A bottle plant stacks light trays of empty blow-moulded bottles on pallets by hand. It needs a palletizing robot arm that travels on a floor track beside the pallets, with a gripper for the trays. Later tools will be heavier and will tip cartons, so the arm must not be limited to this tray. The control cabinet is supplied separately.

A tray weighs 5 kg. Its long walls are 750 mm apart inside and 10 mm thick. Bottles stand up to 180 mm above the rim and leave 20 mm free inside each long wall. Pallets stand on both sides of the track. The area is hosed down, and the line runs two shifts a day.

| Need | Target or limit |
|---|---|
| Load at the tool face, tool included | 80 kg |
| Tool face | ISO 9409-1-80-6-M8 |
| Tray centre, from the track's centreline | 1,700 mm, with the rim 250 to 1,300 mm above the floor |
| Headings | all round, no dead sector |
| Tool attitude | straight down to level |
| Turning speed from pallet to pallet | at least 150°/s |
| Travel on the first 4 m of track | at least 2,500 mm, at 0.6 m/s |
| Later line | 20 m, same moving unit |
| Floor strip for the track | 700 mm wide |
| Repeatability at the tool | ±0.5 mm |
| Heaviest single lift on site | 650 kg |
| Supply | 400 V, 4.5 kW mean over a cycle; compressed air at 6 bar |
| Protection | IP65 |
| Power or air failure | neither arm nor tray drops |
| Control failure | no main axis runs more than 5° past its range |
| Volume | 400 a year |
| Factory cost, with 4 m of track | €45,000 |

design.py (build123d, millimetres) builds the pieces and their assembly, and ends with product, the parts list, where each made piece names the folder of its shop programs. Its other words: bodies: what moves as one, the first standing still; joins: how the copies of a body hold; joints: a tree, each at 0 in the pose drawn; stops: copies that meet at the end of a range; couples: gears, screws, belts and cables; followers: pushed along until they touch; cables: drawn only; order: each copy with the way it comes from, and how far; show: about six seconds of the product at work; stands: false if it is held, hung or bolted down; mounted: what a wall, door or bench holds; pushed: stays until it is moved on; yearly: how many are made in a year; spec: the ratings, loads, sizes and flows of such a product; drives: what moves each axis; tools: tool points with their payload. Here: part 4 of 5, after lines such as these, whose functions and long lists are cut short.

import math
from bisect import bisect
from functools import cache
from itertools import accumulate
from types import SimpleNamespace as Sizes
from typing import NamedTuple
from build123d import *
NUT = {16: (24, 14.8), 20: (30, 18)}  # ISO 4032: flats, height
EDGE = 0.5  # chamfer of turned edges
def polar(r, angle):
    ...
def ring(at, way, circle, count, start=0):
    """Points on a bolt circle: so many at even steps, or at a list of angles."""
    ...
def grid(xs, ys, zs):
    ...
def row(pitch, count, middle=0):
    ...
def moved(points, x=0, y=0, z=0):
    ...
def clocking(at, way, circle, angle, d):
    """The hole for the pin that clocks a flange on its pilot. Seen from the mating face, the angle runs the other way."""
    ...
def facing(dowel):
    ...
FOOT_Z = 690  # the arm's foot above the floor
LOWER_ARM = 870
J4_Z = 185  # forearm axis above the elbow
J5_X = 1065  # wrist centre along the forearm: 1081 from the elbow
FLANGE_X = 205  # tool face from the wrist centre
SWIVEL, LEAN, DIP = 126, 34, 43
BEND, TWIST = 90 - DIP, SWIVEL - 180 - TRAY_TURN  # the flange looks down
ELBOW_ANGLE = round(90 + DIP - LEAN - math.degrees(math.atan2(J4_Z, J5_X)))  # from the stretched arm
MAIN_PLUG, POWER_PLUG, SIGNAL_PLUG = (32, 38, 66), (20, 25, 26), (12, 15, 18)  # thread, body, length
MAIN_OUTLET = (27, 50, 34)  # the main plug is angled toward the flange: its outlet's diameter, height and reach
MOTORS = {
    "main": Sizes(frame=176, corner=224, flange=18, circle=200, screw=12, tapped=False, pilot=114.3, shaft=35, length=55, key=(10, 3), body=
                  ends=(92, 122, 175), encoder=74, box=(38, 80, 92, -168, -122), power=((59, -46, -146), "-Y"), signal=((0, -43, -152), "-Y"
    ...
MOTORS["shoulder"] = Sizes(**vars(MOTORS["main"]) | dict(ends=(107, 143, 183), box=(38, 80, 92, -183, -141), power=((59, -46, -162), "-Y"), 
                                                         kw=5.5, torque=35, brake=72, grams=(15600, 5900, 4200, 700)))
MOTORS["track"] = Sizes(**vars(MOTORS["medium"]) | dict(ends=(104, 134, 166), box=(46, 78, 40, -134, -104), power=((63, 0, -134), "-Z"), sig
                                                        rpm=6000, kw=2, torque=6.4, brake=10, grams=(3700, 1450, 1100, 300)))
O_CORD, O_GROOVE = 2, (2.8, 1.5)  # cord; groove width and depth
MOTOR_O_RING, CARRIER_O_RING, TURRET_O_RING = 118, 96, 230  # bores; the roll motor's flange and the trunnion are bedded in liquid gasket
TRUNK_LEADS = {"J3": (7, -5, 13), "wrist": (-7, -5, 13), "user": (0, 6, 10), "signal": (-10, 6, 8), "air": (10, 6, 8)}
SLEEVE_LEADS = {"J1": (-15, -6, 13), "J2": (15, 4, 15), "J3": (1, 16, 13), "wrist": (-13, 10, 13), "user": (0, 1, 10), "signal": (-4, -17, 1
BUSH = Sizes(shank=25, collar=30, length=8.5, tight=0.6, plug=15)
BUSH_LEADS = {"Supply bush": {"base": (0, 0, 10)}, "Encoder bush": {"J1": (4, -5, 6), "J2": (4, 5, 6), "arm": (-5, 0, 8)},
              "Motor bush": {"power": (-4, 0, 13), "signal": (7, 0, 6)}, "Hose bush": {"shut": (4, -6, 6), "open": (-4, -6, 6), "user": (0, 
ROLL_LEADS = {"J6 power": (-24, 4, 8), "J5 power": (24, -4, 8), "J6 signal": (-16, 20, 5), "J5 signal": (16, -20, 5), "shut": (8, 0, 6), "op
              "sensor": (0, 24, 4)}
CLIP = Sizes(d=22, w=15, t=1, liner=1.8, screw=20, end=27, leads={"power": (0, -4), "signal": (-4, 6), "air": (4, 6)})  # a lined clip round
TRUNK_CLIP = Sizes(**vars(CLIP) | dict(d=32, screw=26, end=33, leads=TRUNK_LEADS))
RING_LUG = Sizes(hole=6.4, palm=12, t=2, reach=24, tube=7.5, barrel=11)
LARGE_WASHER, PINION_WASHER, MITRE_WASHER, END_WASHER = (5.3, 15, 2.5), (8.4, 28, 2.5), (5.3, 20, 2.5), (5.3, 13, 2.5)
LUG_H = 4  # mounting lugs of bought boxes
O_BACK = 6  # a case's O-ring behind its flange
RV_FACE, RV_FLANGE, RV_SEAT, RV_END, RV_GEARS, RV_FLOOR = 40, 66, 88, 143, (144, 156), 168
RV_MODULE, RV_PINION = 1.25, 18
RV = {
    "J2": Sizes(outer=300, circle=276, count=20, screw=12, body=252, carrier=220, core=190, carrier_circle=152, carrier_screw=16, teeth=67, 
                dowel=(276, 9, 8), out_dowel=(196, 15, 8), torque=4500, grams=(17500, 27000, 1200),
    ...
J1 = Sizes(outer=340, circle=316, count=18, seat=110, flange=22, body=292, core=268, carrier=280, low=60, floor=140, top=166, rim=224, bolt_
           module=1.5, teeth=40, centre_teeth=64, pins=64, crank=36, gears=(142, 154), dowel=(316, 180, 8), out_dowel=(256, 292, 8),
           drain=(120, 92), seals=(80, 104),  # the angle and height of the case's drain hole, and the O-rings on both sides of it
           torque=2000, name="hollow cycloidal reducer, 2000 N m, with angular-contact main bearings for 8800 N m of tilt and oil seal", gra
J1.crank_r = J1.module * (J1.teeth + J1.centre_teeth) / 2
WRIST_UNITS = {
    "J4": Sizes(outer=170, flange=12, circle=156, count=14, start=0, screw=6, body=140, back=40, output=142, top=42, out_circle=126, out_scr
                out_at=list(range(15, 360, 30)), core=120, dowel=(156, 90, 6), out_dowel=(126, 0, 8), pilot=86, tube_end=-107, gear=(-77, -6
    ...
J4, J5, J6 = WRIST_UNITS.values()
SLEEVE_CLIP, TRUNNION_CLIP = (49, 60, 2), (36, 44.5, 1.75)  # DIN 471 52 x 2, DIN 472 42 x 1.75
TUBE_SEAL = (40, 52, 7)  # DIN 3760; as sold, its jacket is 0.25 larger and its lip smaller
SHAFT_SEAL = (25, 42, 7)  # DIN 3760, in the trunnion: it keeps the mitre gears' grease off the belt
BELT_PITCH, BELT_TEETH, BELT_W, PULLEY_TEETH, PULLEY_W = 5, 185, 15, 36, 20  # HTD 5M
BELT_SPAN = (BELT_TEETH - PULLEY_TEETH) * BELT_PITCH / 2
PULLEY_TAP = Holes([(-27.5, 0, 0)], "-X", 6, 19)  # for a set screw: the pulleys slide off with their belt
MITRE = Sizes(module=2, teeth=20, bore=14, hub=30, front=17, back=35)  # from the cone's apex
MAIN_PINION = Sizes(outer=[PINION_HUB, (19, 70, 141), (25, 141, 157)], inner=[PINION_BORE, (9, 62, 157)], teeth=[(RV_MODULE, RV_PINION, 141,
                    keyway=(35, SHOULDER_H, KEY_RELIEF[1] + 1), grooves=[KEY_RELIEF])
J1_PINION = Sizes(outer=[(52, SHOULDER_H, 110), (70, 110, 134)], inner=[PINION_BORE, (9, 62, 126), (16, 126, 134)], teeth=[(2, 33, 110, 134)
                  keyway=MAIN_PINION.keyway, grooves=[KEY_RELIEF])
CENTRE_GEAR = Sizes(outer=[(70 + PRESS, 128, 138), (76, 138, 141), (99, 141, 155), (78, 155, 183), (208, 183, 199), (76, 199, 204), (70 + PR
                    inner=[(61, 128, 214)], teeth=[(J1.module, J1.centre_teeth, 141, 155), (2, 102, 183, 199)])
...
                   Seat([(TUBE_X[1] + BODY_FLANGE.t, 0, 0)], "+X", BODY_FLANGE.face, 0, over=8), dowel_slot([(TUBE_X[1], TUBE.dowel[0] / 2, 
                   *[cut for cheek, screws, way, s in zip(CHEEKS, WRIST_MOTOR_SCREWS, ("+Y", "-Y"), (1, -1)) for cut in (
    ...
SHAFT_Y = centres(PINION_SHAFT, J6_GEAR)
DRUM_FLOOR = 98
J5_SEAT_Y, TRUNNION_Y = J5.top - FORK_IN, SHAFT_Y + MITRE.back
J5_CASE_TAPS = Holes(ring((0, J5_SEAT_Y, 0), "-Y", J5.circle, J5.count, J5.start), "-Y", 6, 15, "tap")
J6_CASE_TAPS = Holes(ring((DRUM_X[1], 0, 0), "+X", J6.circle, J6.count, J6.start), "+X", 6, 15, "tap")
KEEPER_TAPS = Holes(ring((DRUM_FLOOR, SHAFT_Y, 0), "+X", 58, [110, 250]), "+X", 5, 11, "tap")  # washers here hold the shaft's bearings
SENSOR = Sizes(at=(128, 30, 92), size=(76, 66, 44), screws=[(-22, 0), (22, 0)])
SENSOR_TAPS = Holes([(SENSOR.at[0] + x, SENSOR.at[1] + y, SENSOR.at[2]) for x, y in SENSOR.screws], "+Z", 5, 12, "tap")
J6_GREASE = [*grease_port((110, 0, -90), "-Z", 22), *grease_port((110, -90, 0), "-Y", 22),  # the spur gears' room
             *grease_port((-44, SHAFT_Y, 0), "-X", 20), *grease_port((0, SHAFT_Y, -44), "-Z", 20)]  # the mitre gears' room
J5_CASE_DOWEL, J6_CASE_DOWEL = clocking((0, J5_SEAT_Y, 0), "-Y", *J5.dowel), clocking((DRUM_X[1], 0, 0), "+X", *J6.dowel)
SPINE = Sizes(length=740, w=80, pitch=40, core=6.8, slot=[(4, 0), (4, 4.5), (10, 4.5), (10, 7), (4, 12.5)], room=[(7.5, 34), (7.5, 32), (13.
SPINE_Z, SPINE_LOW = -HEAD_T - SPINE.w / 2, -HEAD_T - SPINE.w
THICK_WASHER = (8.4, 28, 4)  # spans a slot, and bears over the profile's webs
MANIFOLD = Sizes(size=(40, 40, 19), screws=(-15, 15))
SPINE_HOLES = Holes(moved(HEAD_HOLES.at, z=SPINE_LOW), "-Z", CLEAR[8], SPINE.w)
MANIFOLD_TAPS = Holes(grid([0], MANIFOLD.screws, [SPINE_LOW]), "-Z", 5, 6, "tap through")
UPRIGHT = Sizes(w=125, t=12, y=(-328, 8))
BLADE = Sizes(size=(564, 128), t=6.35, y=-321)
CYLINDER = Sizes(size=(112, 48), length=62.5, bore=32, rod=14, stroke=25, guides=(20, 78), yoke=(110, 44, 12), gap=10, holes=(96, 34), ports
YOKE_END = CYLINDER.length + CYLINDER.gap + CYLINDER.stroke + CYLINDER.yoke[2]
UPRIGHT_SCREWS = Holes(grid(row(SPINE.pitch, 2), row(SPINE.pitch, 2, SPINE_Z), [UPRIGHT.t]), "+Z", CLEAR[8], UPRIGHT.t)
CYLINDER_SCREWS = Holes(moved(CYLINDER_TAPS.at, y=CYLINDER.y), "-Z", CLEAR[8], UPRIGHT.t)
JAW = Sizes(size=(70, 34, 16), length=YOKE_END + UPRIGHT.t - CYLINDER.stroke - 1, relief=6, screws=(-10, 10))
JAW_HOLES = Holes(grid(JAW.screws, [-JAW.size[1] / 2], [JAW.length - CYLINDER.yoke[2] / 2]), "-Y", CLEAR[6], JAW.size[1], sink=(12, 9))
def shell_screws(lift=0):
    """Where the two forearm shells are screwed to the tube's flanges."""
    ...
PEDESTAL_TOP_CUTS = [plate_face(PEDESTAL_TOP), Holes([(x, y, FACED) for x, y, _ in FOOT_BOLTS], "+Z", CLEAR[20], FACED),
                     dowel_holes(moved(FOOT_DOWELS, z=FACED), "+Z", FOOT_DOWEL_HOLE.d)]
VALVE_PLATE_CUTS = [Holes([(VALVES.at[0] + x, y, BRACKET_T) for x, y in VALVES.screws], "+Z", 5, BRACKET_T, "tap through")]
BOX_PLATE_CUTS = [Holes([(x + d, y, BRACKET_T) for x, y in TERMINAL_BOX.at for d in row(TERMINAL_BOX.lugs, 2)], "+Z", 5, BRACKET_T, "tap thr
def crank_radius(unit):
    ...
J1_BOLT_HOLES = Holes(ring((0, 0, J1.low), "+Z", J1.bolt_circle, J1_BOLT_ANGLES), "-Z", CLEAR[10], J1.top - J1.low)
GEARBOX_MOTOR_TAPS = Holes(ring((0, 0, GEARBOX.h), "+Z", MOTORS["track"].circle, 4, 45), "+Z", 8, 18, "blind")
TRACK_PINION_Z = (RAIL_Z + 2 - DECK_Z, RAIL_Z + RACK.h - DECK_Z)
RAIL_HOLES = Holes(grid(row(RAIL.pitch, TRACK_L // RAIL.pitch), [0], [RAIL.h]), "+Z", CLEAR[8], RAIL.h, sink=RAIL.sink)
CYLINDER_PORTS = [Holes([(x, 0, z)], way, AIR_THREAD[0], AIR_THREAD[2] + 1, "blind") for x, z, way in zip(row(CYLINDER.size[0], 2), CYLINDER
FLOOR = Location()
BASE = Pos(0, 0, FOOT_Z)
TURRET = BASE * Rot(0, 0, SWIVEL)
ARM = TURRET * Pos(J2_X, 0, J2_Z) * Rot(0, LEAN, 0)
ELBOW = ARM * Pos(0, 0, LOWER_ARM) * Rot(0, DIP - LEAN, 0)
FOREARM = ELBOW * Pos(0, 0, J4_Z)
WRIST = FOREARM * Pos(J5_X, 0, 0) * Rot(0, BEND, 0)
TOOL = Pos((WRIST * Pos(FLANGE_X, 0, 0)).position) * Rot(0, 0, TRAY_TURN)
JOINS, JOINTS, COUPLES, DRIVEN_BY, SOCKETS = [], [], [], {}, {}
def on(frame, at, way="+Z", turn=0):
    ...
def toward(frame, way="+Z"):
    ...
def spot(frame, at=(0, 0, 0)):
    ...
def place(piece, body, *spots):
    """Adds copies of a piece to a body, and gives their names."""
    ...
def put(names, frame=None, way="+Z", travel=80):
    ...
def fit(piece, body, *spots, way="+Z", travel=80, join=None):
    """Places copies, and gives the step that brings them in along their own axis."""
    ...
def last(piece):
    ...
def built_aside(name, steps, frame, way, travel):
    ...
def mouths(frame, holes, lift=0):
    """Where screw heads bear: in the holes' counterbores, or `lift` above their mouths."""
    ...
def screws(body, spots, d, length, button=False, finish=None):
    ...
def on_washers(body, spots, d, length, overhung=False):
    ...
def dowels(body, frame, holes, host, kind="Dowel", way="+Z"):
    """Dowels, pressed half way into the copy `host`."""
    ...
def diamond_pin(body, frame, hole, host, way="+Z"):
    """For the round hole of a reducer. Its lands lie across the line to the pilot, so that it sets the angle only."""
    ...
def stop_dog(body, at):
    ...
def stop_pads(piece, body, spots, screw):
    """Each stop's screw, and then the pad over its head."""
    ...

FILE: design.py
def sideways(step, spots, lift):
    """A ring of copies under an overhang: each comes in toward the ring's middle, and then along its own axis."""
    middle = sum((s.position for s in spots), Vector()) / len(spots)
    return [{"put": [name], "path": [list(Vector(step["from"]) * lift), list((s.position - middle).normalized() * 250)]} for name, s in zip(step["put"], spots)]


def from_the_side(body, spots, d, length, **more):
    return sideways(screws(body, spots, d, length, **more), spots, length + 3)


def hinge(name, carrier, frame, way="+Z", moves=None, **more):
    JOINTS.append({"name": name, "type": "hinge", "on": carrier, "moves": moves or name, "at": spot(frame), "axis": toward(frame, way), **more})


def in_mesh(a, teeth_a, b, teeth_b, reach=0):
    """The place b, turned so that its teeth stand in the gaps of the gear at a. reach: how far bevel gears lie from their apex."""
    bearing = lambda here, there: math.degrees(math.atan2((p := (here.inverse() * there * Pos(0, 0, reach)).position).Y, p.X))
    return b * Rot(0, 0, bearing(b, a) - (180 - hand(a, b) * teeth_a * bearing(a, b)) % 360 / teeth_b)


def hand(a, b):
    return -1 if Vector(toward(a)).dot(Vector(toward(b))) < -0.5 else 1


def couple(follows, drive, between, **how):
    COUPLES.append({"follows": follows, "drive": drive, "between": between, **how})


def bearing(size, at, shaft, housing, way="+Z", travel=80):
    """shaft, housing: (body, copy) in which each ring sits; the inner one is pressed on."""
    rings = [place(f"Bearing {size} {side} ring", body, at)[0] for side, (body, copy) in (("inner", shaft), ("outer", housing))]
    JOINS.append([rings[0], shaft[1], "press"])
    return put(rings, at, way, travel)


def o_ring(bore, body, at):
    return {"put": place(f"O-ring {bore}", body, at), "in_place": "opened"}  # a closed ring, stretched or laid into its groove


def case_o_ring(d):
    return round(d - 2 * O_GROOVE[1])


def motor(axis, size, body, at, rotor):
    """A servo motor with its flange at `at` and its rotor turned as `rotor`."""
    m, kind = MOTORS[size], size.capitalize() + " motor"
    names = [*place(f"{kind} stator", body, at), *place(f"{kind} rotor", f"{axis} rotor", rotor), *place(f"{kind} brake", body, at), *place(f"{kind} encoder", body, at)]
    hinge(f"{axis} rotor", body, at)
    DRIVEN_BY[axis] = names[:2]
    SOCKETS[axis] = Sizes(body=body, plug=m.plug, power=on(at, *m.power), signal=on(at, *m.signal))
    return put(names)


def plugs(axis):
    s = SOCKETS[axis]
    return [fit("Main power plug" if s.plug == MAIN_PLUG else "Power plug", s.body, s.power, travel=12), fit("Encoder plug", s.body, s.signal, travel=12)]


# ---------------------------------------------------------------- track, carriage and pedestal
END_STOPS = [Pos(TRACK_X + side * STOP_X, STOP_Y, BEAM_TOP) * Rot(0, 0, turn) for side, turn in ((-1, 0), (1, 180))]
CHAIN_AT = Pos(TRACK_X + SEGMENT / 2 + TIE_X[0], 0, TIE_TOP + SHEET)
FEED_BOX_AT = Pos(*FEED_BOX.at, DECK_Z)
CHAIN_END_AT = on(FEED_BOX_AT, (FEED_BOX.size[0] / 2, 0, CHAIN_Z + 2 * CHAIN.radius - DECK_Z), "+X")
TRACK_EARTH = mouths(END_STOPS[0], STOP_CUTS[1])[0] * Rot(0, 0, 90)
DECK_CLIP = Pos(0, 0, CARRIAGE_Z) * Pos(DECK_CLIP_AT) * Rot(0, 0, 180)
CARRIAGE_EARTHS = [at * Rot(0, 0, 180) for at in mouths(Pos(0, 0, CARRIAGE_Z), EARTH_TAPS)]


def earthed(body, *spots):
    """An earth lug under a screw of its own, on a spot that is masked from paint."""
    return [fit("Earth lug", body, *spots, travel=20), screws(body, [at * Pos(0, 0, RING_LUG.t) for at in spots], 6, 10)]


def track_segment(k, x):
    at = Pos(x, 0, 0)
    sides = [at, at * Rot(0, 0, 180)]
    far, near = *place("Rack beam", "track", sides[0]), *place("Track beam", "track", sides[1])
    cam = at * Pos((2 * k - 1) * TRACK_CAM.x, -TRACK_CAM.y, BEAM_TOP)
    ties = place("Track tie", "track", *[at * Pos(tie, 0, 0) for tie in TIE_X])
    JOINS.extend([tie, beam, "weld"] for tie in ties for beam in (far, near))  # MAG fillet welds, here and on the pedestal
    feet = [side * Pos(foot, FEET_Y, 0) for side in sides for foot in FEET_X]
    steps = [put([far]), put(ties, at, "-Y", 40), put([near], at, "-Y", 40),
             *[fit("Foot lug", "track", *[side * Pos(foot, 0, LUG.z) for foot in FEET_X], way="+Y", travel=30, join=(beam, "weld")) for side,
               beam in zip(sides, (far, near))],
             fit("End stop", "track", END_STOPS[k], join=(near, "weld")), dowels("track", at, RACK_DOWELS, far),
             fit("Track cam", "track", cam), screws("track", [cam * Pos(x, 0, TRACK_CAM.t) for x in TRACK_CAM.screws], 6, 16, True),
             fit("Track pan", "track", at * Pos(0, 0, TIE_TOP)) if k else fit("Cable duct", "track", at * Pos(0, DUCT.y, TIE_TOP)),
             screws("track", [at * Pos(p) for p in grid(TIE_X[k:], PAN_SCREW_Y, [TIE_TOP + SHEET])], 6, 12, True)]
    nuts = lambda z: fit("Nut M16", "track", *[foot * Pos(0, 0, z) for foot in feet])
    return [fit("Floor anchor", "track", *feet), nuts(LUG.z - NUT[16][1]), *built_aside(f"segment {k + 1}", steps, at, "+Z", 150), nuts(LUG.z + LUG.t)]


def track():
    steps = [step for k, x in enumerate(row(SEGMENT, SEGMENTS, TRACK_X)) for step in track_segment(k, x)]
    rails = [Pos(TRACK_X, y, RAIL_Z) for y in (-RAIL.y, RAIL.y)]
    racks = [Pos(x, RACK_Y, RAIL_Z) for x in row(RACK.length, TRACK_L // RACK.length, TRACK_X)]
    keys = [Pos(TRACK_X, y, KEY_Z) for y in (-JOINT_KEY.y, JOINT_KEY.y)]
    return [*steps, fit("Joint key", "track", *keys), screws("track", [s for key in keys for s in mouths(key, JOINT_KEY_HOLES)], 8, 20),
            fit("Guide rail", "track", *rails), screws("track", [s for rail in rails for s in mouths(rail, RAIL_HOLES)], 8, 30),
            *[fit("Rack", "track", rack) for rack in racks],
            screws("track", [rack * Pos(x, RACK.hole_y, RACK.h - RACK.sink[1]) for rack in racks for x in RACK.holes], 8, 35),
            *[fit("Guide block", "carriage", *[Pos(x, y, RAIL_Z) for y in (-RAIL.y, RAIL.y)], way="+X", travel=TRACK_X + TRACK_L / 2 + BLOCK.length - x)
              for x in BLOCK.x],
            *[fit("Track buffer", "track", *mouths(stop, STOP_CUTS[0]), travel=30) for stop in END_STOPS], *earthed("track", TRACK_EARTH),
            fit("Chain bracket", "track", CHAIN_AT), screws("track", [CHAIN_AT * Pos(0, y, LUG_H) for y in PAN_SCREW_Y], 6, 16, True)]


def on_rack(x):
    """A pinion under the carriage, a tooth of it in a gap of the rack."""
    return Pos(x, DRIVE_Y, DECK_Z) * Rot(0, 0, 90 + (x - TRACK_X) % RACK.pitch * 360 / (RACK.pitch * RACK.teeth))


def carriage():
    body, deck, box, pinion, felt = "carriage", Pos(0, 0, CARRIAGE_Z), Pos(DRIVE_X, DRIVE_Y, DECK_Z), on_rack(DRIVE_X), on_rack(OILER_X)
    seat, end = on(box, (0, 0, GEARBOX.h), "-Z"), on(pinion, (0, 0, TRACK_PINION_Z[0]), "-Z")
    guard = on(FLOOR, GUARD.at, "+Y")
    nutted = [put(place("Pinion guard", body, guard)), fit("Clinch nut", body, *[on(guard, p, "+Y") for p in moved(GUARD.screws, y=SHEET)], travel=20,
                                                           join=("Pinion guard-1", "press"))]
    steps = [put(place("Carriage", body, deck)),
             put([*place("Felt pinion axle", body, felt), *place("Felt pinion", "felt pinion", felt)], deck, "-Z"),
             put([*place("Track gearbox", body, box), *place("Track gearbox output", "track pinion", pinion), *place("Track gearbox input", "track rotor", seat)], deck),
             screws(body, mouths(deck, GEARBOX_HOLES), 8, 30), fit("Track pinion", "track pinion", pinion, way="-Z"),
             fit("Pinion washer", "track pinion", end), screws("track pinion", [end * Pos(0, 0, PINION_WASHER[2])], 8, 20),
             {**motor("track", "track", body, seat, seat), "from": [0, 0, 1], "travel": 80},
             screws(body, mouths(box, GEARBOX_MOTOR_TAPS, MOTORS["track"].flange), 8, 25), *plugs("track"),
             *built_aside("pinion guard", nutted, deck, "-Z", 60), screws(body, mouths(deck, GUARD_HOLES), 6, 25)]
    for x, taps in zip(CARRIAGE_X, STRIKER_TAPS):
        steps += [fit("Striker", body, on(deck, (x, STOP_Y, FACED / 2), taps.way)), screws(body, mouths(deck, taps, STRIKER.t), 8, 25, True)]
    for k, x in enumerate(PROXIMITY.x):
        at = Pos(x, -TRACK_CAM.y, 0)
        sensor = [put(place("Track sensor", body, at * Pos(0, 0, PROXIMITY.tip))), fit("Sensor nut", body, at * Pos(0, 0, DECK_Z))]
        steps += [*built_aside(f"track sensor {k + 1}", sensor, deck, "+Z", 60), fit("Sensor nut", body, on(at, (0, 0, CARRIAGE_Z), "-Z"))]
    turns = 360 / (RACK.pitch * RACK.teeth)
    hinge("track pinion", body, pinion)
    hinge("felt pinion", body, felt * Pos(0, 0, TRACK_PINION_Z[1]))
    couple("track pinion", "track", ["Track pinion-1", "Rack-3"], ratio=turns)
    couple("felt pinion", "track", ["Felt pinion-1", "Rack-3"], ratio=turns)
    couple("track rotor", "track pinion", ["Track gearbox input-1", "Track gearbox output-1"], ratio=-GEARBOX.ratio, unit=True)
    foot, column, top = Pos(0, 0, DECK_Z), Pos(0, 0, DECK_Z + FACED), Pos(0, 0, FOOT_Z - FACED)
    pedestal = [put(place("Pedestal foot", body, foot)), fit("Pedestal column", body, column, join=("Pedestal foot-1", "weld")),
                fit("Pedestal top", body, top, join=("Pedestal column-1", "weld")),
                *[fit("Pedestal rib", body, column * Rot(0, 0, a) * Pos(0, -RIB_R, 0), way="-Y", join=("Pedestal foot-1", "weld")) for a in range(0, 360, 90)]]
    JOINS.extend([f"Pedestal rib-{k + 1}", "Pedestal top-1", "weld"] for k in range(4))
    return [*built_aside("carriage", steps, deck, "+Z", 100), screws(body, mouths(deck, BLOCK_HOLES), 10, 20),
            dowels(body, deck, DECK_DOWELS, "Carriage-1"), *built_aside("pedestal", pedestal, deck, "+Z", 100),
            *on_washers(body, [foot * Pos(p) for p in PEDESTAL_BOLTS], 12, 35),
            dowels(body, top, PEDESTAL_TOP_CUTS[-1], "Pedestal top-1"), fit("Lubricator", body, *mouths(deck, PUMP_TAP)),
            *earthed(body, *CARRIAGE_EARTHS),
            fit("Harness clip", body, DECK_CLIP, travel=20), screws(body, mouths(deck, DECK_CLIP_TAP, 2 * CLIP.t), 6, 10),
            fit("Feed box", body, FEED_BOX_AT), screws(body, mouths(deck, FEED_BOX_TAPS, LUG_H), 6, 20),
            fit("Chain end", body, CHAIN_END_AT), screws(body, mouths(FEED_BOX_AT, CHAIN_END_TAPS, LUG_H), 6, 16, True)]


# ---------------------------------------------------------------- the three main axes
PANEL_AT = on(BASE, (BASE_BOX.x + SQUEEZED, 0, PANEL_Z), "+X")
POWER_SOCKET_AT = PANEL_AT * Pos(*POWER_SOCKET.at, PANEL_T)
BASE_EARTH = mouths(BASE, BASE_EARTH_TAP)[0] * Rot(0, 0, 90)
SLEEVE_BUSH = TURRET * Pos(0, 0, SLEEVE_TOP)
BOARD_AT = on(TURRET, (JBOX_MID[0], BOARD_Y, JBOX_MID[1]), "-Y")
HARNESS_CLIP = TURRET * Pos(CLIP_AT)
BUSHES = dict(zip(BUSH_LEADS, [on(TURRET, p, "-X") for p in moved(JBOX_ENTRY.at, x=-BUSH.length)] + mouths(ELBOW, ELBOW_CABLE_HOLES)))
SPLICE_AT = on(ELBOW, SPLICE.at, "-Y")
O_LIFT = O_GROOVE[1] - O_CORD / 2


def main_motor(axis, body, at, rotor, pinion, length, taps, size="main"):
    """A main motor with its pinion keyed and screwed on, bolted to its seat."""
    end = {"Main pinion": MAIN_PINION, "Swivel pinion": J1_PINION}[pinion].inner[1][2]
    steps = [motor(axis, size, body, at, rotor), o_ring(MOTOR_O_RING, body, at * Pos(0, 0, -O_LIFT)), fit(pinion, f"{axis} rotor", rotor),
             screws(f"{axis} rotor", [rotor * Pos(0, 0, end)], 8, length)]
    return [*built_aside(f"{axis} motor", steps, at, "-Z", 260), screws(body, taps, 12, 35), *plugs(axis)]


def swivel():
    seat = on(TURRET, J1_MOTOR_AT, "-Z", 180)
    centre = in_mesh(seat, teeth_of(J1_PINION), TURRET, teeth_of(CENTRE_GEAR, 1))
    unit = [*place("J1 reducer case", "carriage", BASE), *place("J1 reducer carrier", "turret", TURRET)]
    hinge("centre gear", "turret", TURRET * Pos(0, 0, J1.top))
    for k in range(3):
        name, at = f"J1 crank {k + 1}", in_mesh(centre, J1.centre_teeth, TURRET * Pos(*polar(J1.crank_r, 120 * k)), J1.teeth)
        unit += place("J1 reducer crankshaft", name, at)
        hinge(name, "turret", at * Pos(0, 0, J1.seat))
        if k:
            couple(name, "centre gear", [unit[-1], "Centre gear-1"], ratio=-J1.centre_teeth / J1.teeth)
        else:
            couple(name, "J1", [unit[-1], unit[1]], ratio=-J1.pins, unit=True)
            couple("centre gear", name, ["Centre gear-1", unit[-1]], ratio=-J1.teeth / J1.centre_teeth)
    couple("J1 rotor", "centre gear", ["Swivel pinion-1", "Centre gear-1"], ratio=teeth_of(CENTRE_GEAR, 1) / teeth_of(J1_PINION))
    gear = ("centre gear", *place("Centre gear", "centre gear", centre))
    pressed = [put([gear[1]]), bearing("6814", TURRET * Pos(0, 0, CENTRE_GEAR.outer[0][1]), gear, ("turret", unit[1]), "-Z"),
               bearing("6814", TURRET * Pos(0, 0, CENTRE_GEAR.outer[-1][1]), gear, ("turret", "Turret-1"))]
    sleeve = [put(place("Cable sleeve", "turret", TURRET)), *[o_ring(case_o_ring(SLEEVE_D), "turret", TURRET * Pos(0, 0, z)) for z in SLEEVE_SEALS],
              fit("Sleeve liner", "turret", TURRET * Pos(0, 0, CABLE_SLEEVE.outer[0][1]), way="-Z", travel=170, join=("Cable sleeve-1", "glue"))]
    turret = [put(place("Turret", "turret", TURRET)), *[diamond_pin("turret", TURRET, hole, "Turret-1") for hole in (J1_CARRIER_DOWEL, J2_CARRIER_DOWEL)],
              *stop_pads("Turret pad", "turret", mouths(TURRET, SWIVEL_PAD), PAD_SCREW),
              *stop_pads("Shoulder pad", "turret", mouths(TURRET, SHOULDER_PADS), SHOULDER_PAD_SCREW)]
    guide = BASE * Pos(0, 0, BASE_BOX.h)
    pin = guide * Pos(SWIVEL_STOP.r, 0)
    JOINTS.append({"name": "stop pin", "type": "slide", "on": "carriage", "moves": "stop pin", "at": spot(pin), "axis": [0, 1, 0], "range": row(2 * SWIVEL_STOP.slide, 2)})
    return [put(place("Base", "carriage", BASE)), diamond_pin("carriage", BASE, J1_CASE_DOWEL, "Base-1"), *plugged_ports("carriage", BASE, J1_DRAIN),
            fit("Stop pin", "stop pin", pin), fit("Stop guide", "carriage", guide), screws("carriage", mouths(BASE, STOP_GUIDE_TAPS, PLATE), 12, 35),
            *earthed("carriage", BASE_EARTH),
            *built_aside("J1 reducer", [put(unit), *[o_ring(case_o_ring(J1.body), "carriage", BASE * Pos(0, 0, z)) for z in J1.seals]], BASE, "+Z", 100),
            screws("carriage", mouths(BASE, J1_CASE_TAPS, J1.flange), 12, 40),
            *built_aside("centre gear", pressed, TURRET, "+Z", 100),
            o_ring(TURRET_O_RING, "turret", TURRET * Pos(0, 0, J1.top - O_LIFT)), *built_aside("turret", turret, TURRET, "+Z", 80),
            screws("turret", mouths(TURRET, J1_BOLT_HOLES), 10, 130),
            *built_aside("cable sleeve", sleeve, TURRET, "-Z", 240), screws("turret", mouths(TURRET, SLEEVE_HOLES), 5, 16), *greased("turret", TURRET, J1_GREASE),
            fit("Sleeve bush", "turret", SLEEVE_BUSH, travel=20, join=("Cable sleeve-1", "press")),
            fit("Grease nipple", "turret", *mouths(TURRET, SKIRT_GREASE[0], 0.5), travel=20), *plugged_ports("turret", TURRET, SKIRT_GREASE[2:]),
            *main_motor("J1", "turret", seat, seat, "Swivel pinion", 90, mouths(TURRET, J1_MOTOR_TAPS, MOTORS["main"].flange))]


def greased(body, frame, holes):
    inlet, vent = mouths(frame, holes)
    return [fit("Grease nipple", body, inlet, travel=20), fit("Drain plug", body, vent, travel=20)]


def plugged_ports(body, frame, ports):
    return [fit("Drain plug", body, *mouths(frame, port, -0.5), travel=15) for port in ports if port.kind == "tap"]


def connections():
    lid = on(TURRET, (JBOX_MID[0], JBOX.y[0] - SQUEEZED, JBOX_MID[1]), "-Y")
    panel = [put(place("Connector panel", "carriage", PANEL_AT)), fit("Base power socket", "carriage", POWER_SOCKET_AT),
             screws("carriage", mouths(POWER_SOCKET_AT, POWER_SOCKET_TAPS, PANEL_T), 5, 10, True)]
    for name, (at, d) in PANEL_PORTS.items():
        panel += [fit(f"Base {name} socket", "carriage", PANEL_AT * Pos(*at, PANEL_T)), fit(f"Base {name} socket nut", "carriage", on(PANEL_AT, (*at, 0), "-Z"))]
    box = [put(place("Junction box", "turret", TURRET)), *[fit(bush, "turret", BUSHES[bush], travel=20, join=("Junction box-1", "press"))
                                                           for bush in ("Supply bush", "Encoder bush")]]
    return [fit("Panel gasket", "carriage", PANEL_AT * Pos(0, 0, -SQUEEZED)), *built_aside("connector panel", panel, PANEL_AT, "+Z", 60),
            screws("carriage", [PANEL_AT * Pos(*p, PANEL_T) for p in PANEL_SCREWS], 5, 16),
            *built_aside("junction box", box, TURRET, "-X", 80), screws("turret", mouths(TURRET, JBOX_HOLES), 8, 30),
            fit("Battery case", "turret", TURRET * Pos(BATTERY.at), way="-Z", travel=20),
            fit("Backup board", "turret", BOARD_AT, travel=100), screws("turret", [BOARD_AT * Pos(*p, BOARD[2]) for p in BOARD_HOLES], 3, 8),
            fit("Junction gasket", "turret", lid * Pos(0, 0, -SQUEEZED)), fit("Junction lid", "turret", lid),
            screws("turret", [lid * Pos(*p, SHEET) for p in JBOX_LID_SCREWS], 5, 12, True),
            fit("Trunk clip", "turret", HARNESS_CLIP, travel=20), screws("turret", mouths(TURRET, CLIP_TAP, 2 * CLIP.t), 6, 10)]


J2_SEAT, J3_SEAT = on(TURRET, J2_AT, "-Y"), on(ELBOW, J3_AT, "-Y", 180)
HARNESS_COVERS = [on(ARM, port, "-Y", turn) * Pos(0, 0, SQUEEZED) for port, turn in zip(ARM_PORTS, (180, 0))]


def arm_reducer(axis, body, seat, case, ratio, pinion):
    """The reducer of the shoulder or the elbow: its case in the lower arm, its carrier and crankshafts on `body`."""
    rv = RV[axis]
    unit = [*place(f"{axis} reducer case", "lower arm", case), *place(f"{axis} reducer carrier", body, seat)]
    for k in range(3):
        name, at = f"{axis} crank {k + 1}", in_mesh(seat, RV_PINION, seat * Pos(*polar(crank_radius(rv), 120 * k)), rv.teeth)
        unit += place(f"{axis} reducer crankshaft", name, at)
        hinge(name, body, at * Pos(0, 0, RV_SEAT))
        if k:
            couple(name, f"{axis} rotor", [unit[-1], pinion], ratio=-RV_PINION / rv.teeth)
        else:
            couple(name, axis, [unit[-1], unit[0 if axis == "J2" else 1]], ratio=ratio, unit=True)
            couple(f"{axis} rotor", name, [pinion, unit[-1]], ratio=-rv.teeth / RV_PINION)
    seals = [o_ring(case_o_ring(rv.body), "lower arm", case * Pos(0, 0, RV_SEAT + O_BACK)), o_ring(CARRIER_O_RING, body, seat * Pos(0, 0, RV_FACE + O_LIFT))]
    return built_aside(f"{axis} reducer", [put(unit), *seals], ARM, "+Y", 140)

def lower_arm():
    body, flange = "lower arm", MOTORS["main"].flange
    steps = [put(place("Lower arm", body, ARM)), *[diamond_pin(body, ARM, hole, "Lower arm-1") for hole in (J2_CASE_DOWEL, J3_CASE_DOWEL)],
             *stop_dog(body, on(ARM, (0, ARM_LOW_Y, 0), "+Y", -J2_STOP.dog)),
             *arm_reducer("J2", "turret", J2_SEAT, on(ARM, (0, J2_MOTOR_Y, 0), "-Y"), -RV["J2"].pins, "Main pinion-1"),
             screws(body, mouths(ARM, J2_CASE_TAPS, RV_SEAT - RV_FLANGE), 12, 40),
             *arm_reducer("J3", "elbow", J3_SEAT, on(ARM, (0, J3_MOTOR_Y, LOWER_ARM), "-Y"), RV["J3"].pins, "Main pinion-2"),
             screws(body, mouths(ARM, J3_CASE_TAPS, RV_SEAT - RV_FLANGE), 10, 40),
             *greased(body, ARM, J2_GREASE), *plugged_ports(body, ARM, J3_GREASE), *stop_pads("Elbow pad", body, mouths(ARM, ARM_PADS), PAD_SCREW)]
    for at in HARNESS_COVERS:
        steps += [fit("Harness gasket", body, at * Pos(0, 0, -SQUEEZED)), fit("Harness cover", body, at),
                  screws(body, [at * Pos(p) for p in ring((0, 0, PANEL_T), "+Z", PORT.circle, 4, 45)], 5, 12, True),
                  fit("Grommet", body, at, travel=20, join=(last("Harness cover"), "press"))]
    housing = [put(place("Elbow housing", "elbow", ELBOW)), *[diamond_pin("elbow", ELBOW, hole, "Elbow housing-1") for hole in (J3_CARRIER_DOWEL, J4_CASE_DOWEL)],
               *stop_dog("elbow", on(ELBOW, (0, ELBOW_BACK, 0), "-Y", J3_STOP.dog)),
               fit("Splice block", "elbow", SPLICE_AT), screws("elbow", mouths(ELBOW, SPLICE_TAPS, SPLICE.flange[2]), 5, 16)]
    return [*built_aside("lower arm", steps, TURRET, "-Y", 260), screws("turret", mouths(TURRET, J2_CARRIER_HOLES), 16, 45),
            *main_motor("J2", "turret", J2_SEAT, J2_SEAT, "Main pinion", 120, mouths(TURRET, J2_MOTOR_TAPS, flange), "shoulder"),
            *built_aside("elbow housing", housing, ELBOW, "+Y", 150), *on_washers("elbow", mouths(ELBOW, J3_CARRIER_HOLES), 12, 45),
            *main_motor("J3", "elbow", J3_SEAT, J3_SEAT, "Main pinion", 120, mouths(ELBOW, J3_MOTOR_TAPS, flange))]


# ---------------------------------------------------------------- the three wrist axes
def hollow_reducer(axis, fixed, moved_body, at, output, geared, gear):
    """A hollow wrist reducer with our spur gear keyed on its input sleeve."""
    unit, sleeve = WRIST_UNITS[axis], f"{axis} input"
    names = [*place(f"{axis} reducer case", fixed, at), *place(f"{axis} reducer output", moved_body, output), *place(f"{axis} reducer input", sleeve, geared)]
    hinge(sleeve, fixed, at * Pos(0, 0, -unit.back))
    couple(sleeve, axis, [names[2], names[1]], ratio=unit.ratio, unit=True)
    seal = [] if unit is J6 else [o_ring(case_o_ring(unit.body), fixed, at * Pos(0, 0, -O_BACK))]
    steps = [put(names), *seal, fit(gear, sleeve, geared, way="-Z"),
             fit("Sleeve circlip", sleeve, geared * Pos(0, 0, unit.gear[0] - SLEEVE_CLIP[2]), way="-Z")]
    return built_aside(f"{axis} reducer", steps, at, "+Z", 180)


ROLL = on(FOREARM, (0, 0, 0), "+X")
ROLL_BUSH = ROLL * Pos(0, 0, TUBE_X[1])
LID_AT = ELBOW * Pos(TROUGH_MID) * Pos(0, 0, SQUEEZED)


def roll():
    seat, at = on(ELBOW, J4_MOTOR_AT, "+X", 90), ROLL * Pos(0, 0, J4_SEAT_X)
    geared = in_mesh(seat, teeth_of(J4_PINION), at, teeth_of(J4_GEAR))
    reducer = hollow_reducer("J4", "elbow", "forearm", at, at, geared, "Roll gear")
    couple("J4 rotor", "J4 input", ["Roll pinion-1", "Roll gear-1"], ratio=-teeth_of(J4_GEAR) / teeth_of(J4_PINION))
    drive = [motor("J4", "medium", "elbow", seat, seat), fit("Roll pinion", "J4 rotor", seat),
             fit("Set screw", "J4 rotor", *mouths(seat, J4_PINION_CUTS[0], -0.5), travel=20)]
    tube = [put(place("Forearm tube", "forearm", ROLL)), *[pin("forearm", ROLL, hole, "Forearm tube-1") for pin, hole in zip((diamond_pin, dowels), TUBE_DOWELS)]]
    return [*[fit(bush, "elbow", BUSHES[bush], travel=20, join=("Elbow housing-1", "press")) for bush in ("Motor bush", "Hose bush")],
            fit("Drain plug", "elbow", *mouths(ELBOW, CORE_PLUG, -0.5), travel=15),
            fit("Elbow gasket", "elbow", ELBOW * Pos(TROUGH_MID)), fit("Elbow lid", "elbow", LID_AT), screws("elbow", mouths(ELBOW, TROUGH_TAPS, SQUEEZED + PANEL_T), 5, 12, True),
            fit("Lid grommet", "elbow", LID_AT, travel=20, join=("Elbow lid-1", "press")),
            fit("Tube seal", "elbow", ROLL * Pos(0, 0, J4_FLOOR_X - TUBE_SEAL[2] - 1), travel=150, join=("Elbow housing-1", "press")),
            *reducer, screws("elbow", mouths(ELBOW, J4_CASE_TAPS, J4.flange), 6, 25), *plugged_ports("elbow", ELBOW, J4_GREASE),
            *built_aside("J4 motor", drive, seat, "-Z", 80), screws("elbow", mouths(ELBOW, J4_MOTOR_TAPS, MOTORS["medium"].flange), 8, 25), *plugs("J4"),
            fit("Roll liner", "forearm", on(at, (0, 0, J4.top - 5), "-Z"), way="-Z", travel=160, join=("J4 reducer output-1", "glue")),
            *built_aside("forearm tube", tube, ROLL, "+Z", 80), *on_washers("forearm", [ROLL * Pos(p) for p in moved(TUBE_REAR_HOLES.at, z=TUBE.t)], 8, 30, True),
            fit("Roll bush", "forearm", ROLL_BUSH, travel=30, join=("Forearm tube-1", "press"))]


PULLEY_Z = BAY_Y + MOTORS["small"].length - PULLEY_W / 2 - FORK_OUT  # the belts' middle, above the cheeks
DRIVEN_PULLEYS = [FOREARM * cheek * Pos(BELT_SPAN, 0, PULLEY_Z) * Rot(0, 0, 180 / PULLEY_TEETH) for cheek in CHEEKS]


def wrist_head(bend_input):
    """The bending housing with the twist gearing and the bend reducer; then the trunnion that carries its other side."""
    body, housing = "wrist", ("wrist", "Wrist housing-1")
    cross = DRIVEN_PULLEYS[0] * Pos(0, 0, SHAFT_Y - FORK_OUT - PULLEY_Z)
    shaft = in_mesh(cross, MITRE.teeth, on(WRIST, (0, SHAFT_Y, 0), "+X"), MITRE.teeth, MITRE.back)
    twist, bend, trunnion = on(WRIST, (DRUM_X[1], 0, 0), "+X"), on(WRIST, (0, J5_SEAT_Y, 0), "-Y"), on(WRIST, (0, SHAFT_Y, 0), "+Y")
    hinge("pinion shaft", body, shaft * Pos(0, 0, SPACER[0]))
    hinge("cross shaft", body, cross * Pos(0, 0, SPACER[0]))

    def shaft_end(name, at, z, washer):
        end = on(at, (0, 0, z), "-Z")
        return [fit(washer, name, end), screws(name, [end * Pos(0, 0, END_WASHER[2])], 5, 10, True)]

    first = ("pinion shaft", "Pinion shaft-1")
    pinion = [put(place("Pinion shaft", first[0], shaft)), bearing("6005", shaft * Pos(0, 0, SHAFT_BEARINGS[1]), first, housing, "-Z", 100),
              fit("Inner spacer", first[0], shaft, way="-Z"), fit("Outer spacer", body, shaft, way="-Z"),
              bearing("6005", shaft * Pos(0, 0, SHAFT_BEARINGS[0]), first, housing, "-Z"), fit("Mitre key", first[0], shaft, way="+X", travel=20),
              fit("Mitre gear", first[0], shaft, way="-Z"), *shaft_end(first[0], shaft, MITRE.front, "Mitre washer")]
    bend_unit = [*place("J5 reducer case", body, bend), *place("J5 reducer output", "forearm", on(FOREARM, (J5_X, J5_SEAT_Y, 0), "-Y")),
                 *place("J5 reducer input", "J5 input", bend_input)]
    head = [put(place("Wrist housing", body, WRIST)), fit("Tube seal", body, on(WRIST, (DRUM_FLOOR - TUBE_SEAL[2], 0, 0), "+X"), travel=100, join=(housing[1], "press")),
            *[diamond_pin(body, WRIST, hole, housing[1]) for hole in (J5_CASE_DOWEL, J6_CASE_DOWEL)],
            *built_aside("pinion shaft", pinion, shaft, "+Z", 170), fit("Large washer", body, *mouths(WRIST, KEEPER_TAPS)),
            screws(body, mouths(WRIST, KEEPER_TAPS, LARGE_WASHER[2]), 5, 10, True),
            *hollow_reducer("J6", body, "flange", twist, twist * Rot(0, 0, TWIST), in_mesh(shaft, teeth_of(PINION_SHAFT), twist, teeth_of(J6_GEAR)), "Twist gear"),
            screws(body, mouths(WRIST, J6_CASE_TAPS, J6.flange), 6, 25), *plugged_ports(body, WRIST, J6_GREASE),
            *built_aside("J5 reducer", [put(bend_unit), o_ring(case_o_ring(J5.body), body, bend * Pos(0, 0, -O_BACK))], bend, "+Z", 60),
            screws(body, mouths(WRIST, J5_CASE_TAPS, J5.flange), 6, 25)]
    second, bore = ("cross shaft", "Cross shaft-1"), (body, "Trunnion-1")
    cartridge = [put(place("Trunnion", body, trunnion)), bearing("6004", cross * Pos(0, 0, MITRE.back), second, bore),
                 fit("Trunnion circlip", body, trunnion * Pos(0, 0, TRUNNION.grooves[0][1])),
                 *built_aside("cross shaft", [put(place("Cross shaft", second[0], cross)),
                                              *[fit(key, second[0], cross, way="+X", travel=20) for key in ("Mitre key", "Pulley key")]], cross, "+Z", 60),
                 fit("Shaft seal", body, trunnion * Pos(0, 0, TRUNNION.inner[-1][2] - EDGE - SHAFT_SEAL[2]), travel=40, join=(bore[1], "press")),
                 fit("Mitre gear", second[0], cross, way="-Z"), fit("Gear spacer", second[0], cross, way="-Z"),
                 bearing("6900", cross * Pos(0, 0, TAIL_BEARING[0]), second, housing, "-Z"), *shaft_end(second[0], cross, TAIL_BEARING[0], "End washer"),
                 bearing("6816", trunnion * Pos(0, 0, BAY_Y - SHAFT_Y), bore, ("forearm", "Wrist body-1"), "-Z")]
    couple("pinion shaft", "J6 input", ["Pinion shaft-1", "Twist gear-1"], ratio=-teeth_of(J6_GEAR) / teeth_of(PINION_SHAFT))
    couple("cross shaft", "pinion shaft", ["Mitre gear-2", "Mitre gear-1"], ratio=-1)
    aside, out = (Vector(toward(FOREARM, way)) * travel for way, travel in (("+Y", 3.5), ("+X", 220)))
    return [{"group": "wrist head", "steps": head}, {"put": ["@wrist head"], "path": [list(aside), list(out)]},
            *built_aside("trunnion", cartridge, trunnion, "+Z", 110), screws(body, mouths(trunnion, TRUNNION_HOLES), 5, 30),  # both bearings centre the head first
            diamond_pin("forearm", FOREARM, clocking((J5_X, -FORK_IN, 0), "+Y", *facing(J5.out_dowel)), "Wrist body-1", "-Z"),
            *on_washers("forearm", mouths(FOREARM, J5_CARRIER_HOLES), 8, 25)]


def belt_drive(axis, k, driven):
    """A wrist motor in its bay, its belt to the bend axis, and the cover over it."""
    body, cheek, rotor_body = "forearm", FOREARM * CHEEKS[k], f"{axis} rotor"
    rotor = cheek * Pos(0, 0, BAY_Y - FORK_OUT)
    seat = rotor * Rot(0, 0, -BELT_ANGLE)
    path = [list(Vector(toward(seat, way)) * travel) for way, travel in (("-Z", 39.5), ("-Y", 130))]
    heads = [seat * Pos(p) for p in ring((0, 0, FORK_OUT - BAY_Y - MOTOR_SCREW_SINK), "+Z", MOTORS["small"].circle, 4, 45)]
    steps = [{"group": f"{axis} motor", "steps": [motor(axis, "small", body, seat, rotor), *plugs(axis)]}, {"put": [f"@{axis} motor"], "path": path},
             fit("Small washer", body, *heads, travel=20), screws(body, [at * Pos(0, 0, SMALL_WASHER[2]) for at in heads], 6, 20)]
    pulleys = []
    for wheel, at in ((rotor_body, cheek * Pos(0, 0, PULLEY_Z)), (driven, DRIVEN_PULLEYS[k])):
        steps += [fit("Pulley", wheel, at), fit("Set screw", wheel, *mouths(at, PULLEY_TAP, -8), travel=25)]
        pulleys.append(last("Pulley"))
    cover = cheek * Pos(0, 0, SQUEEZED)
    steps += [{"put": place("Belt", body, cheek * Pos(0, 0, PULLEY_Z)), "in_place": "wound"},  # endless: it goes on together with its two pulleys
              fit("Belt cover gasket", body, cheek), fit("Belt cover", body, cover), screws(body, mouths(cover, COVER_HOLES), 5, 30)]
    couple(rotor_body, driven, pulleys, belt=last("Belt"))
    return steps


def wrist():
    body = "forearm"
    shaft = DRIVEN_PULLEYS[1] * Pos(0, 0, -J5_SEAT_Y - FORK_OUT - PULLEY_Z)
    hinge("J5 input", body, shaft)
    couple("J5 input", "J5", ["J5 reducer input-1", "J5 reducer case-1"], ratio=J5.ratio - 1, unit=True)
    stub = [put(place("Stub shaft", "J5 input", shaft)), fit("Pulley key", "J5 input", *[shaft * Pos(0, 0, z - PULLEY_KEY[3]) for z in STUB_KEYS], way="+X", travel=20)]
    heads = [ROLL * s for s in shell_screws(SHELL.t)]
    bolts = [on(FOREARM, p, "+X") for p in moved(BODY_FLANGE_HOLES.at, x=BODY_FLANGE.t)]
    through_the_window = [list(Vector(toward(FOREARM, way)) * length) for way, length in (("+X", 90), ("+Z", 220))]
    return [fit("Wrist body", body, FOREARM, way="+X", travel=60), *[{"put": step["put"], "path": through_the_window} for step in on_washers(body, bolts, 10, 45)],
            *wrist_head(shaft), *built_aside("stub shaft", stub, shaft, "+Z", 80), screws("J5 input", [shaft * Pos(0, 0, STUB_SHAFT.outer[0][2])], 5, 80),
            *belt_drive("J6", 0, "cross shaft"), *belt_drive("J5", 1, "J5 input"),
            *[fit("Forearm shell", body, ROLL * Rot(0, 0, a), way="+Y", travel=130) for a in (0, 180)],
            *[screws(body, heads[k:k + 2], 5, 10, True) for k in range(0, len(heads), 2)]]


def fittings():
    body, top, side = "elbow", ELBOW * Pos(0, 0, VALVE_PAD.z), on(ELBOW, BOX_PLATE.at, "+Y")
    return [fit("Valve plate", body, top), screws(body, mouths(ELBOW, VALVE_PAD_TAPS, BRACKET_T), 6, 16, True),
            put([*place("Valve terminal", body, ELBOW * Pos(VALVES.at)), *place("Valve coils", body, ELBOW * Pos(VALVES.at))], ELBOW),
            screws(body, mouths(top, VALVE_PLATE_CUTS[0], LUG_H), 5, 10),
            fit("Box plate", body, side), screws(body, mouths(ELBOW, SIDE_PAD_TAPS, BRACKET_T), 6, 16, True),
            fit("Terminal box", body, *[side * Pos(*at, BRACKET_T) for at in TERMINAL_BOX.at]), screws(body, mouths(side, BOX_PLATE_CUTS[0], LUG_H), 5, 10),
            fit("Tray sensor", "wrist", WRIST * Pos(SENSOR.at)), screws("wrist", mouths(WRIST, SENSOR_TAPS, 30), 5, 40)]


SPINE_ENDS = [on(TOOL * Rot(0, 0, turn), (0, -SPINE.length / 2, 0), "-Y") for turn in (0, 180)]
JAWS = {name: end * Pos(0, CYLINDER.y, UPRIGHT.t) for name, end in zip(("near jaw", "far jaw"), SPINE_ENDS)}  # where each one's cylinder stands


def air_elbows(cylinder):
    return [mouths(cylinder, port)[0] for port in CYLINDER_PORTS]


def tray_clamp():
    body, flange = "flange", on(WRIST, (FLANGE_X - FLANGE_H, 0, 0), "+X", TWIST)
    clocked = [put(place("Tool flange", body, flange)), diamond_pin(body, flange, FLANGE_DOWEL, "Tool flange-1")]
    steps = [*built_aside("tool flange", clocked, flange, "+Z", 80), screws(body, mouths(flange, FLANGE_HOLES), 6, 30),
             fit("Dowel 8", body, *mouths(flange, TOOL_FLANGE_CUTS[2], -12), join=("Tool flange-1", "press")),
             *built_aside("clamp head", [put(place("Clamp head", body, TOOL)), fit("Hose liner", body, TOOL, travel=110)], TOOL, "-Z", 40),
             fit("Clamp spine", body, TOOL, way="-Z", travel=100),
             fit("Thick washer", body, *mouths(TOOL, SPINE_HOLES)), screws(body, mouths(TOOL, SPINE_HOLES, THICK_WASHER[2]), 8, 110),
             fit("Air manifold", body, on(TOOL, (0, 0, SPINE_LOW), "-Z")), screws(body, mouths(TOOL, MANIFOLD_TAPS, MANIFOLD.size[2]), 5, 25)]
    for end, (name, cylinder) in zip(SPINE_ENDS, JAWS.items()):
        jaw = cylinder * Pos(0, -(CYLINDER.yoke[1] + JAW.size[1]) / 2, YOKE_END - JAW.length)
        steps += [fit("Clamp upright", body, end), screws(body, mouths(end, UPRIGHT_SCREWS), 8, 30),
                  put([*place("Clamp cylinder", body, cylinder), *place("Clamp cylinder rod", name, cylinder)], end),
                  fit("Clamp blade", body, end * Pos(0, 0, -BLADE.t), way="-Z"), screws(body, mouths(end, CYLINDER_SCREWS, BLADE.t), 8, 30, True),
                  *[fit("Air elbow", body, at, travel=20) for at in air_elbows(cylinder)], fit("Clamp jaw", name, jaw, way="-Y"),
                  fit("Small washer", name, *mouths(jaw, JAW_HOLES)), screws(name, mouths(jaw, JAW_HOLES, SMALL_WASHER[2]), 6, 35)]
        JOINTS.append({"name": name, "type": "slide", "on": body, "moves": name, "at": spot(cylinder), "axis": toward(cylinder, "-Z"), "range": [0, CYLINDER.stroke]})
    return steps


# The track's range is that of two segments; on the line's ten it is 16 m more
RUN = STOP_X - STOP[0] / 2 - BUFFER[1] - STRIKER.t
TRAVEL = [TRACK_X - RUN - CARRIAGE_X[0], TRACK_X + RUN - CARRIAGE_X[1]]
JOINTS.append({"name": "track", "type": "slide", "on": "track", "moves": "carriage", "at": [0, RAIL.y, CARRIAGE_Z], "axis": [1, 0, 0], "range": TRAVEL})
for axis, carrier, link, frame, way, pose, low, high in (("J1", "carriage", "turret", TURRET * Pos(0, 0, J1.seat), "+Z", SWIVEL - 180, -180, 180),
                                                         ("J2", "turret", "lower arm", ARM, "+Y", LEAN, -105, 140),
                                                         ("J3", "lower arm", "elbow", ELBOW, "+Y", ELBOW_ANGLE, -135, 155),
                                                         ("J4", "elbow", "forearm", ROLL * Pos(0, 0, J4_SEAT_X), "+Z", 0, -360, 360),
                                                         ("J5", "forearm", "wrist", WRIST, "+Y", BEND, -145, 145),
                                                         ("J6", "wrist", "flange", WRIST * Pos(DRUM_X[1], 0, 0), "+X", TWIST, -360, 360)):
    hinge(axis, carrier, frame, way, link, range=[low - pose, high - pose])

FOOT_NUTS = [on(BASE, (x, y, -FACED), "-Z") for x, y, z in FOOT_BOLTS]
ORDER = [*track(), *carriage(), *built_aside("arm", [*swivel(), *connections(), *lower_arm(), *roll(), *wrist(), *fittings()], BASE, "+Z", 60),
         *from_the_side("carriage", mouths(BASE, FOOT_HOLES), 20, 70, finish="zinc steel"), *sideways(fit("Nut M20", "carriage", *FOOT_NUTS), FOOT_NUTS, 30),
         *tray_clamp()]


# ---------------------------------------------------------------- cables and hoses
def via(body, frame, *points):
    """Points of a cable on one body, each (x, y, z) and the way that it runs there."""
    return [[body, spot(frame, at), toward(frame, way)] for at, way in points]


def plugged(axis, kind):
    socket_at, plug = (SOCKETS[axis].power, SOCKETS[axis].plug) if kind == "power" else (SOCKETS[axis].signal, SIGNAL_PLUG)
    return via(SOCKETS[axis].body, socket_at, ((0, MAIN_OUTLET[2], MAIN_OUTLET[1]), "-Y") if plug == MAIN_PLUG else ((0, 0, plug[2]), "-Z"))


def cable(d, *stretches, finish="black rubber"):
    return {"d": d, "finish": finish, "through": [point for stretch in stretches for point in stretch]}


BLUE, PALE, EARTH = "#2552b5 plastic", "white plastic", "#8fb22e plastic"
POWER_LANES = dict(zip(("J2", "J3", "wrist", "J1"), row(26, 4)))  # the modules of the base's power socket


def at_the_board(name, way):
    """A lead's end in its socket on the backup board."""
    return via("turret", BOARD_AT, ((*BOARD_SOCKETS[name], BOARD[2] + 1), way))


def held(body, frame, lead, way, z=-3):
    """A lead in its hole of a grommet."""
    return via(body, frame, ((*lead[:2], z), way))


def in_bush(bush, lead, way):
    return held("turret" if bush in ("Supply bush", "Encoder bush") else "elbow", BUSHES[bush], BUSH_LEADS[bush][lead], way)


def in_clip(body, frame, clip, name, way="-Y"):
    across, up = clip.leads[name][:2]
    return via(body, frame, ((across, 0, clip.d / 2 + clip.liner + clip.t + up), way))


def in_lug(body, frame, way):
    return via(body, frame, ((RING_LUG.reach, 0, RING_LUG.tube / 2 + 0.5), way))


def up_the_sleeve(name):
    """From a socket of the base, under the swivel reducer and up through it; this half metre lies loose and takes the twist."""
    lead = SLEEVE_LEADS[name]
    if name in POWER_LANES:
        y, z, start = POWER_LANES[name], 26, via("carriage", POWER_SOCKET_AT, ((POWER_LANES[name], 0, -POWER_SOCKET.insert[2]), "-Z"))
    else:
        y, z, start = PANEL_PORTS[name][0][0], 44, via("carriage", PANEL_AT, ((*PANEL_PORTS[name][0], PANEL_T - 16), "-Z"))
    foot = (Rot(0, 0, SWIVEL) * Pos(*lead[:2])).position
    return [*start, *via("carriage", BASE, ((180, y, z), (-6, 0, -1)), ((foot.X + 50, foot.Y, 4), "-X"), ((foot.X, foot.Y, 54), "+Z")),
            *held("turret", SLEEVE_BUSH, lead, "+Z", -6)]


def up_the_arm(name):
    """Through the clip under the shoulder, in a slack loop into the lower arm, out at the elbow's axis and into a second loop.

    That one comes back across the lower arm's plane in front of the elbow, where the arm never swings."""
    x, y, _ = lead = TRUNK_LEADS[name]
    low, top = HARNESS_COVERS
    return [*in_clip("turret", HARNESS_CLIP, TRUNK_CLIP, name, (0, -8, -1)), *via("lower arm", ARM, ((-y, -300 + x, 20), "+Z"), ((-x, -285 + y, 130), (0, 1, 8))),
            *held("lower arm", low, lead, "-Z", 2),
            *via("lower arm", ARM, ((-x, -112 + y, 290), (0, -1, 5)), ((-x, -168 + y, 440), (0, -1, 4)), ((-x - 8, -180 + y, 560), "+Z"),
                 ((x, -178 + y, 800), (0, 1, 30))), *held("lower arm", top, lead, "+Z", 2),
            *via("elbow", ELBOW, ((120, -330 + x, 36 + y), (10, 0, 3)), ((250 - x, -200, 72 + y), "+Y"))]


def at_the_splice(x, z):
    """A lead's end on the connector's insert, inside the elbow."""
    return via("elbow", SPLICE_AT, ((x, z, -SPLICE.insert[2]), "-Z"))


def through_the_roll(name):
    y, z, _ = (0.42 * v for v in ROLL_LEADS[name])
    return [*via("elbow", ELBOW, ((232, y, J4_Z + z), "+X")), *via("forearm", FOREARM, ((500, y, z), "+X")), *held("forearm", ROLL_BUSH, ROLL_LEADS[name], "+Z", -7)]


def to_the_wrist(name, x, y):
    """From the connector to the back of the cable room and forward again: a loose metre for the roll axis to twist."""
    return [*at_the_splice(x, 7), *via("elbow", ELBOW, ((SPLICE.at[0] + x - 55, y, 193), "-X"), ((-32, y, 193), "-X"), ((-60, y, 165), "-Z"), ((-32, y, 137), "+X"),
                                       ((110, y, 137), "+X")), *through_the_roll(name)]


TRACK_END = TRACK_X - TRACK_L / 2 + 5

def in_the_chain(y):
    """From the chain's fixed end round its rolling loop to its moving end."""
    fixed, moving = CHAIN_AT.position.X + CHAIN.end / 2, CHAIN_END_AT.position.X + CHAIN.end
    turn, top = (CHAIN.length - math.pi * CHAIN.radius + fixed + moving) / 2, CHAIN_Z + 2 * CHAIN.radius
    return [*via("track", FLOOR, ((fixed, y, CHAIN_Z), "+X")),
            *via("carriage", FLOOR, ((turn, y, CHAIN_Z), "+X"), ((turn + CHAIN.radius, y, CHAIN_Z + CHAIN.radius), "+Z"), ((turn, y, top), "-X"), ((moving, y, top), "-X"))]


def floor_lines():
    box_x, top, (front, back) = FEED_BOX.at[0], DECK_Z + FEED_BOX.size[2], row(FEED_BOX.size[1], 2, FEED_BOX.at[1])
    lines = [cable(CHAIN.band, in_the_chain(y), finish="black plastic") for y in row(CHAIN.w, 2, DUCT.y)]  # no cables: the two side bands of the energy chain
    lines += [cable(d, via("track", FLOOR, ((TRACK_END, y, CHAIN_Z), "+X")), in_the_chain(y), via("carriage", CHAIN_END_AT, ((y - DUCT.y, 0, 0), "-Z")),
                    **({"finish": EARTH} if name == "earth" else {})) for name, (y, d) in CHAIN.lines.items()]
    rising = lambda lane, y, x: via("carriage", FLOOR, ((box_x, lane, top), "+Z"), ((x, y, FOOT_Z - 50), "+Z"))
    lines.append(cable(28, rising(-40, 0, 482), via("carriage", POWER_SOCKET_AT, ((0, 0, POWER_SOCKET.hood[2]), "-Z"))))
    for (name, ((y, z), _)), lane in zip(PANEL_PORTS.items(), (-85, 0, 35)):
        lines.append(cable(CHAIN.lines[name][1], rising(lane, lane + 35 * (lane >= 0), 450), via("carriage", PANEL_AT, ((y, z, PANEL_T + 40), "-Z"))))
    d = CHAIN.lines["earth"][1]
    lines += [cable(d, in_lug("track", TRACK_EARTH, "+X"), via("track", FLOOR, ((TRACK_END - 15, -92, 80), "-Z"), ((TRACK_END - 60, -92, d), "-X")), finish=EARTH),
              cable(d, in_lug("carriage", CARRIAGE_EARTHS[0], "+X"), via("carriage", FLOOR, ((box_x - 25, back, DECK_Z + 30), "-Y")), finish=EARTH),
              cable(d, in_lug("carriage", CARRIAGE_EARTHS[1], "+X"), via("carriage", FLOOR, ((285, 180, 220), "+Z"), ((272, 170, FOOT_Z + 50), "+Z")),
                    in_lug("carriage", BASE_EARTH * Pos(25, 0, 0), "-X"), in_lug("carriage", BASE_EARTH, "-X"), finish=EARTH)]
    deck, (far, near), lead = DECK_Z + FACED + 6, PROXIMITY.x, PROXIMITY.tip + PROXIMITY.length
    across = lambda k: via("carriage", FLOOR, ((box_x - 30 + 12 * k, front, deck + 30), "-Y"), ((150, -198, deck + 9 * k), "-X"), ((-70, -198, deck + 9 * k), "-X"),
                           ((-255, -130, deck + 2 + 7 * k), (-1, 2, 0))) + in_clip("carriage", DECK_CLIP, CLIP, list(CLIP.leads)[k])
    return [*lines, cable(10, across(0), via("carriage", FLOOR, ((-250, DRIVE_Y, 260), "+Z"), ((-250, DRIVE_Y, 404), "+Z"), ((-286, DRIVE_Y, 440), "-X")),
                          plugged("track", "power")),
            cable(6, across(1), via("carriage", FLOOR, ((-290, 140, 240), (-1, 1, 2)), ((-355, 200, 384), "-X")), plugged("track", "signal")),
            cable(5, across(2), via("carriage", FLOOR, ((-246, 150, deck + 14), "+Y"), ((OILER_X + 24, PUMP_Y, deck + 15), "-X"))),
            cable(4, via("carriage", FLOOR, ((near, -TRACK_CAM.y, lead), "+Z"), ((box_x + 25, front, lead + 40), "+Y"))),
            cable(4, via("carriage", FLOOR, ((far, -TRACK_CAM.y, lead), "+Z"), ((far + 25, -190, lead + 22), "+X"), ((-200, -206, deck - 3), "+X"),
                         ((220, -206, deck - 3), "+X"), ((box_x - 25, front, deck + 8), "+Y")))]


def grease_lines():
    """From the pump to the felt pinion's axle and to the end cap of each guide block."""
    pump, low, edge = DECK_Z + 12, CARRIAGE_Z - 22, CARRIAGE_W / 2 + 12
    lines = [via("carriage", FLOOR, ((OILER_X, PUMP_Y - 24, pump + 20), "-Y"), ((OILER_X, DRIVE_Y, DECK_Z - 3), "-Z"))]
    for k, block in enumerate(BLOCK.x):
        x, cap = OILER_X - 6 * k, block - BLOCK.length / 2 + 6
        near = [((x - 8, PUMP_Y - 24 + 4 * k, pump), "-Y"), ((x - 22, -20, DECK_Z + 4), "-Y"), ((x, -250, DECK_Z + 5), "-Y")]
        for s, start in ((-1, near), (1, [((x, PUMP_Y + 25, pump), "+Y")])):
            lines.append(via("carriage", FLOOR, *start, ((x + 4, s * (edge + 5 * k), CARRIAGE_Z + 6), "-Z"),
                             *[((along, s * (edge - 14 + 5 * k), CARRIAGE_Z - 3), "+X") for along in (x + 40, cap - 30) if k],
                             ((cap, s * (RAIL.y + BLOCK.body / 2 - 1), low + 12), (0, -s, 0))))
    return [cable(4, line, finish=PALE) for line in lines]


def arm_harness():
    def to_the_hood(name):
        x, y, _ = TRUNK_LEADS[name]
        return [*via("elbow", ELBOW, ((205 - x, -100 - x, 100 + y), (-3, 2, 2))), *via("elbow", SPLICE_AT, ((14 + y, -SPLICE.hood[1] / 2, 36 + x), "+Y"))]

    def over_the_dome(name):
        x, y, d = SLEEVE_LEADS[name]
        r, (across, up, _) = 2 * d + 8, TRUNK_LEADS[name]
        return via("turret", TURRET, ((x, y - r, SLEEVE_TOP + r - 6), "-Y"), ((CLIP_AT[0] + across, -90, 234 + 0.6 * up), (0, -9, -1)))

    return [*[cable(TRUNK_LEADS[name][2], up_the_sleeve(name), over_the_dome(name), up_the_arm(name), to_the_hood(name)) for name in ("J3", "wrist", "user")],
            cable(8, up_the_sleeve("air"), over_the_dome("air"), up_the_arm("air"),
                  via("elbow", ELBOW, ((310, -122, 120), (3, 0.5, 3)), ((440, -110, 290), (3, 0.5, 3)), ((VALVE_PORT_X + 36, -66, VALVE_PORT_Z), "+Y"),
                      ((VALVE_PORT_X, -36, VALVE_PORT_Z), "-X")), finish=BLUE),
            cable(10, up_the_sleeve("signal"), via("turret", TURRET, ((-50, -24, 264), (-3, 0, 1))), in_bush("Supply bush", "base", "+Z"), at_the_board("base", "-Z")),
            cable(3, at_the_board("battery", "+Z"), via("turret", TURRET, (Vector(BATTERY.at) + (0, 0, 7), "-Z"))),
            cable(13, up_the_sleeve("J1"), via("turret", TURRET, ((-87, -12, 320), (-1, 0, 1))), plugged("J1", "power")),
            cable(15, up_the_sleeve("J2"), via("turret", TURRET, ((48, 44, 264), (5, 4, -1)), ((94, 68, 251), (6, 1, 1)), ((136, 80, 279), (4, 2, 3)),
                                               ((174, 122, 292), (1, 1, 0))), plugged("J2", "power")),
            cable(6, at_the_board("J1", "+Z"), in_bush("Encoder bush", "J1", "-Z"), via("turret", TURRET, ((-120, -8, 420), "+Z")), plugged("J1", "signal")),
            cable(6, at_the_board("J2", "+Z"), in_bush("Encoder bush", "J2", "-Z"),
                  via("turret", TURRET, ((-30, -8, 285), (3, 0, -1)), ((38, 40, 278), (3, 2, -1)), ((90, 78, 250), (3, 1, 0)),
                      ((120, 82, 280), (1, 2, 3)), ((136, 150, 290), "+Y")), plugged("J2", "signal")),
            cable(8, at_the_board("arm", "+Z"), in_bush("Encoder bush", "arm", "-Z"), via("turret", TURRET, ((-60, -32, 262), (2, -1, -1.3))), up_the_arm("signal"),
                  to_the_hood("signal"))]


VALVE_PORT_X, VALVE_PORT_Z = VALVES.at[0] + VALVES.base[0] / 2 + 16, VALVES.at[2] + VALVES.base[2] / 2
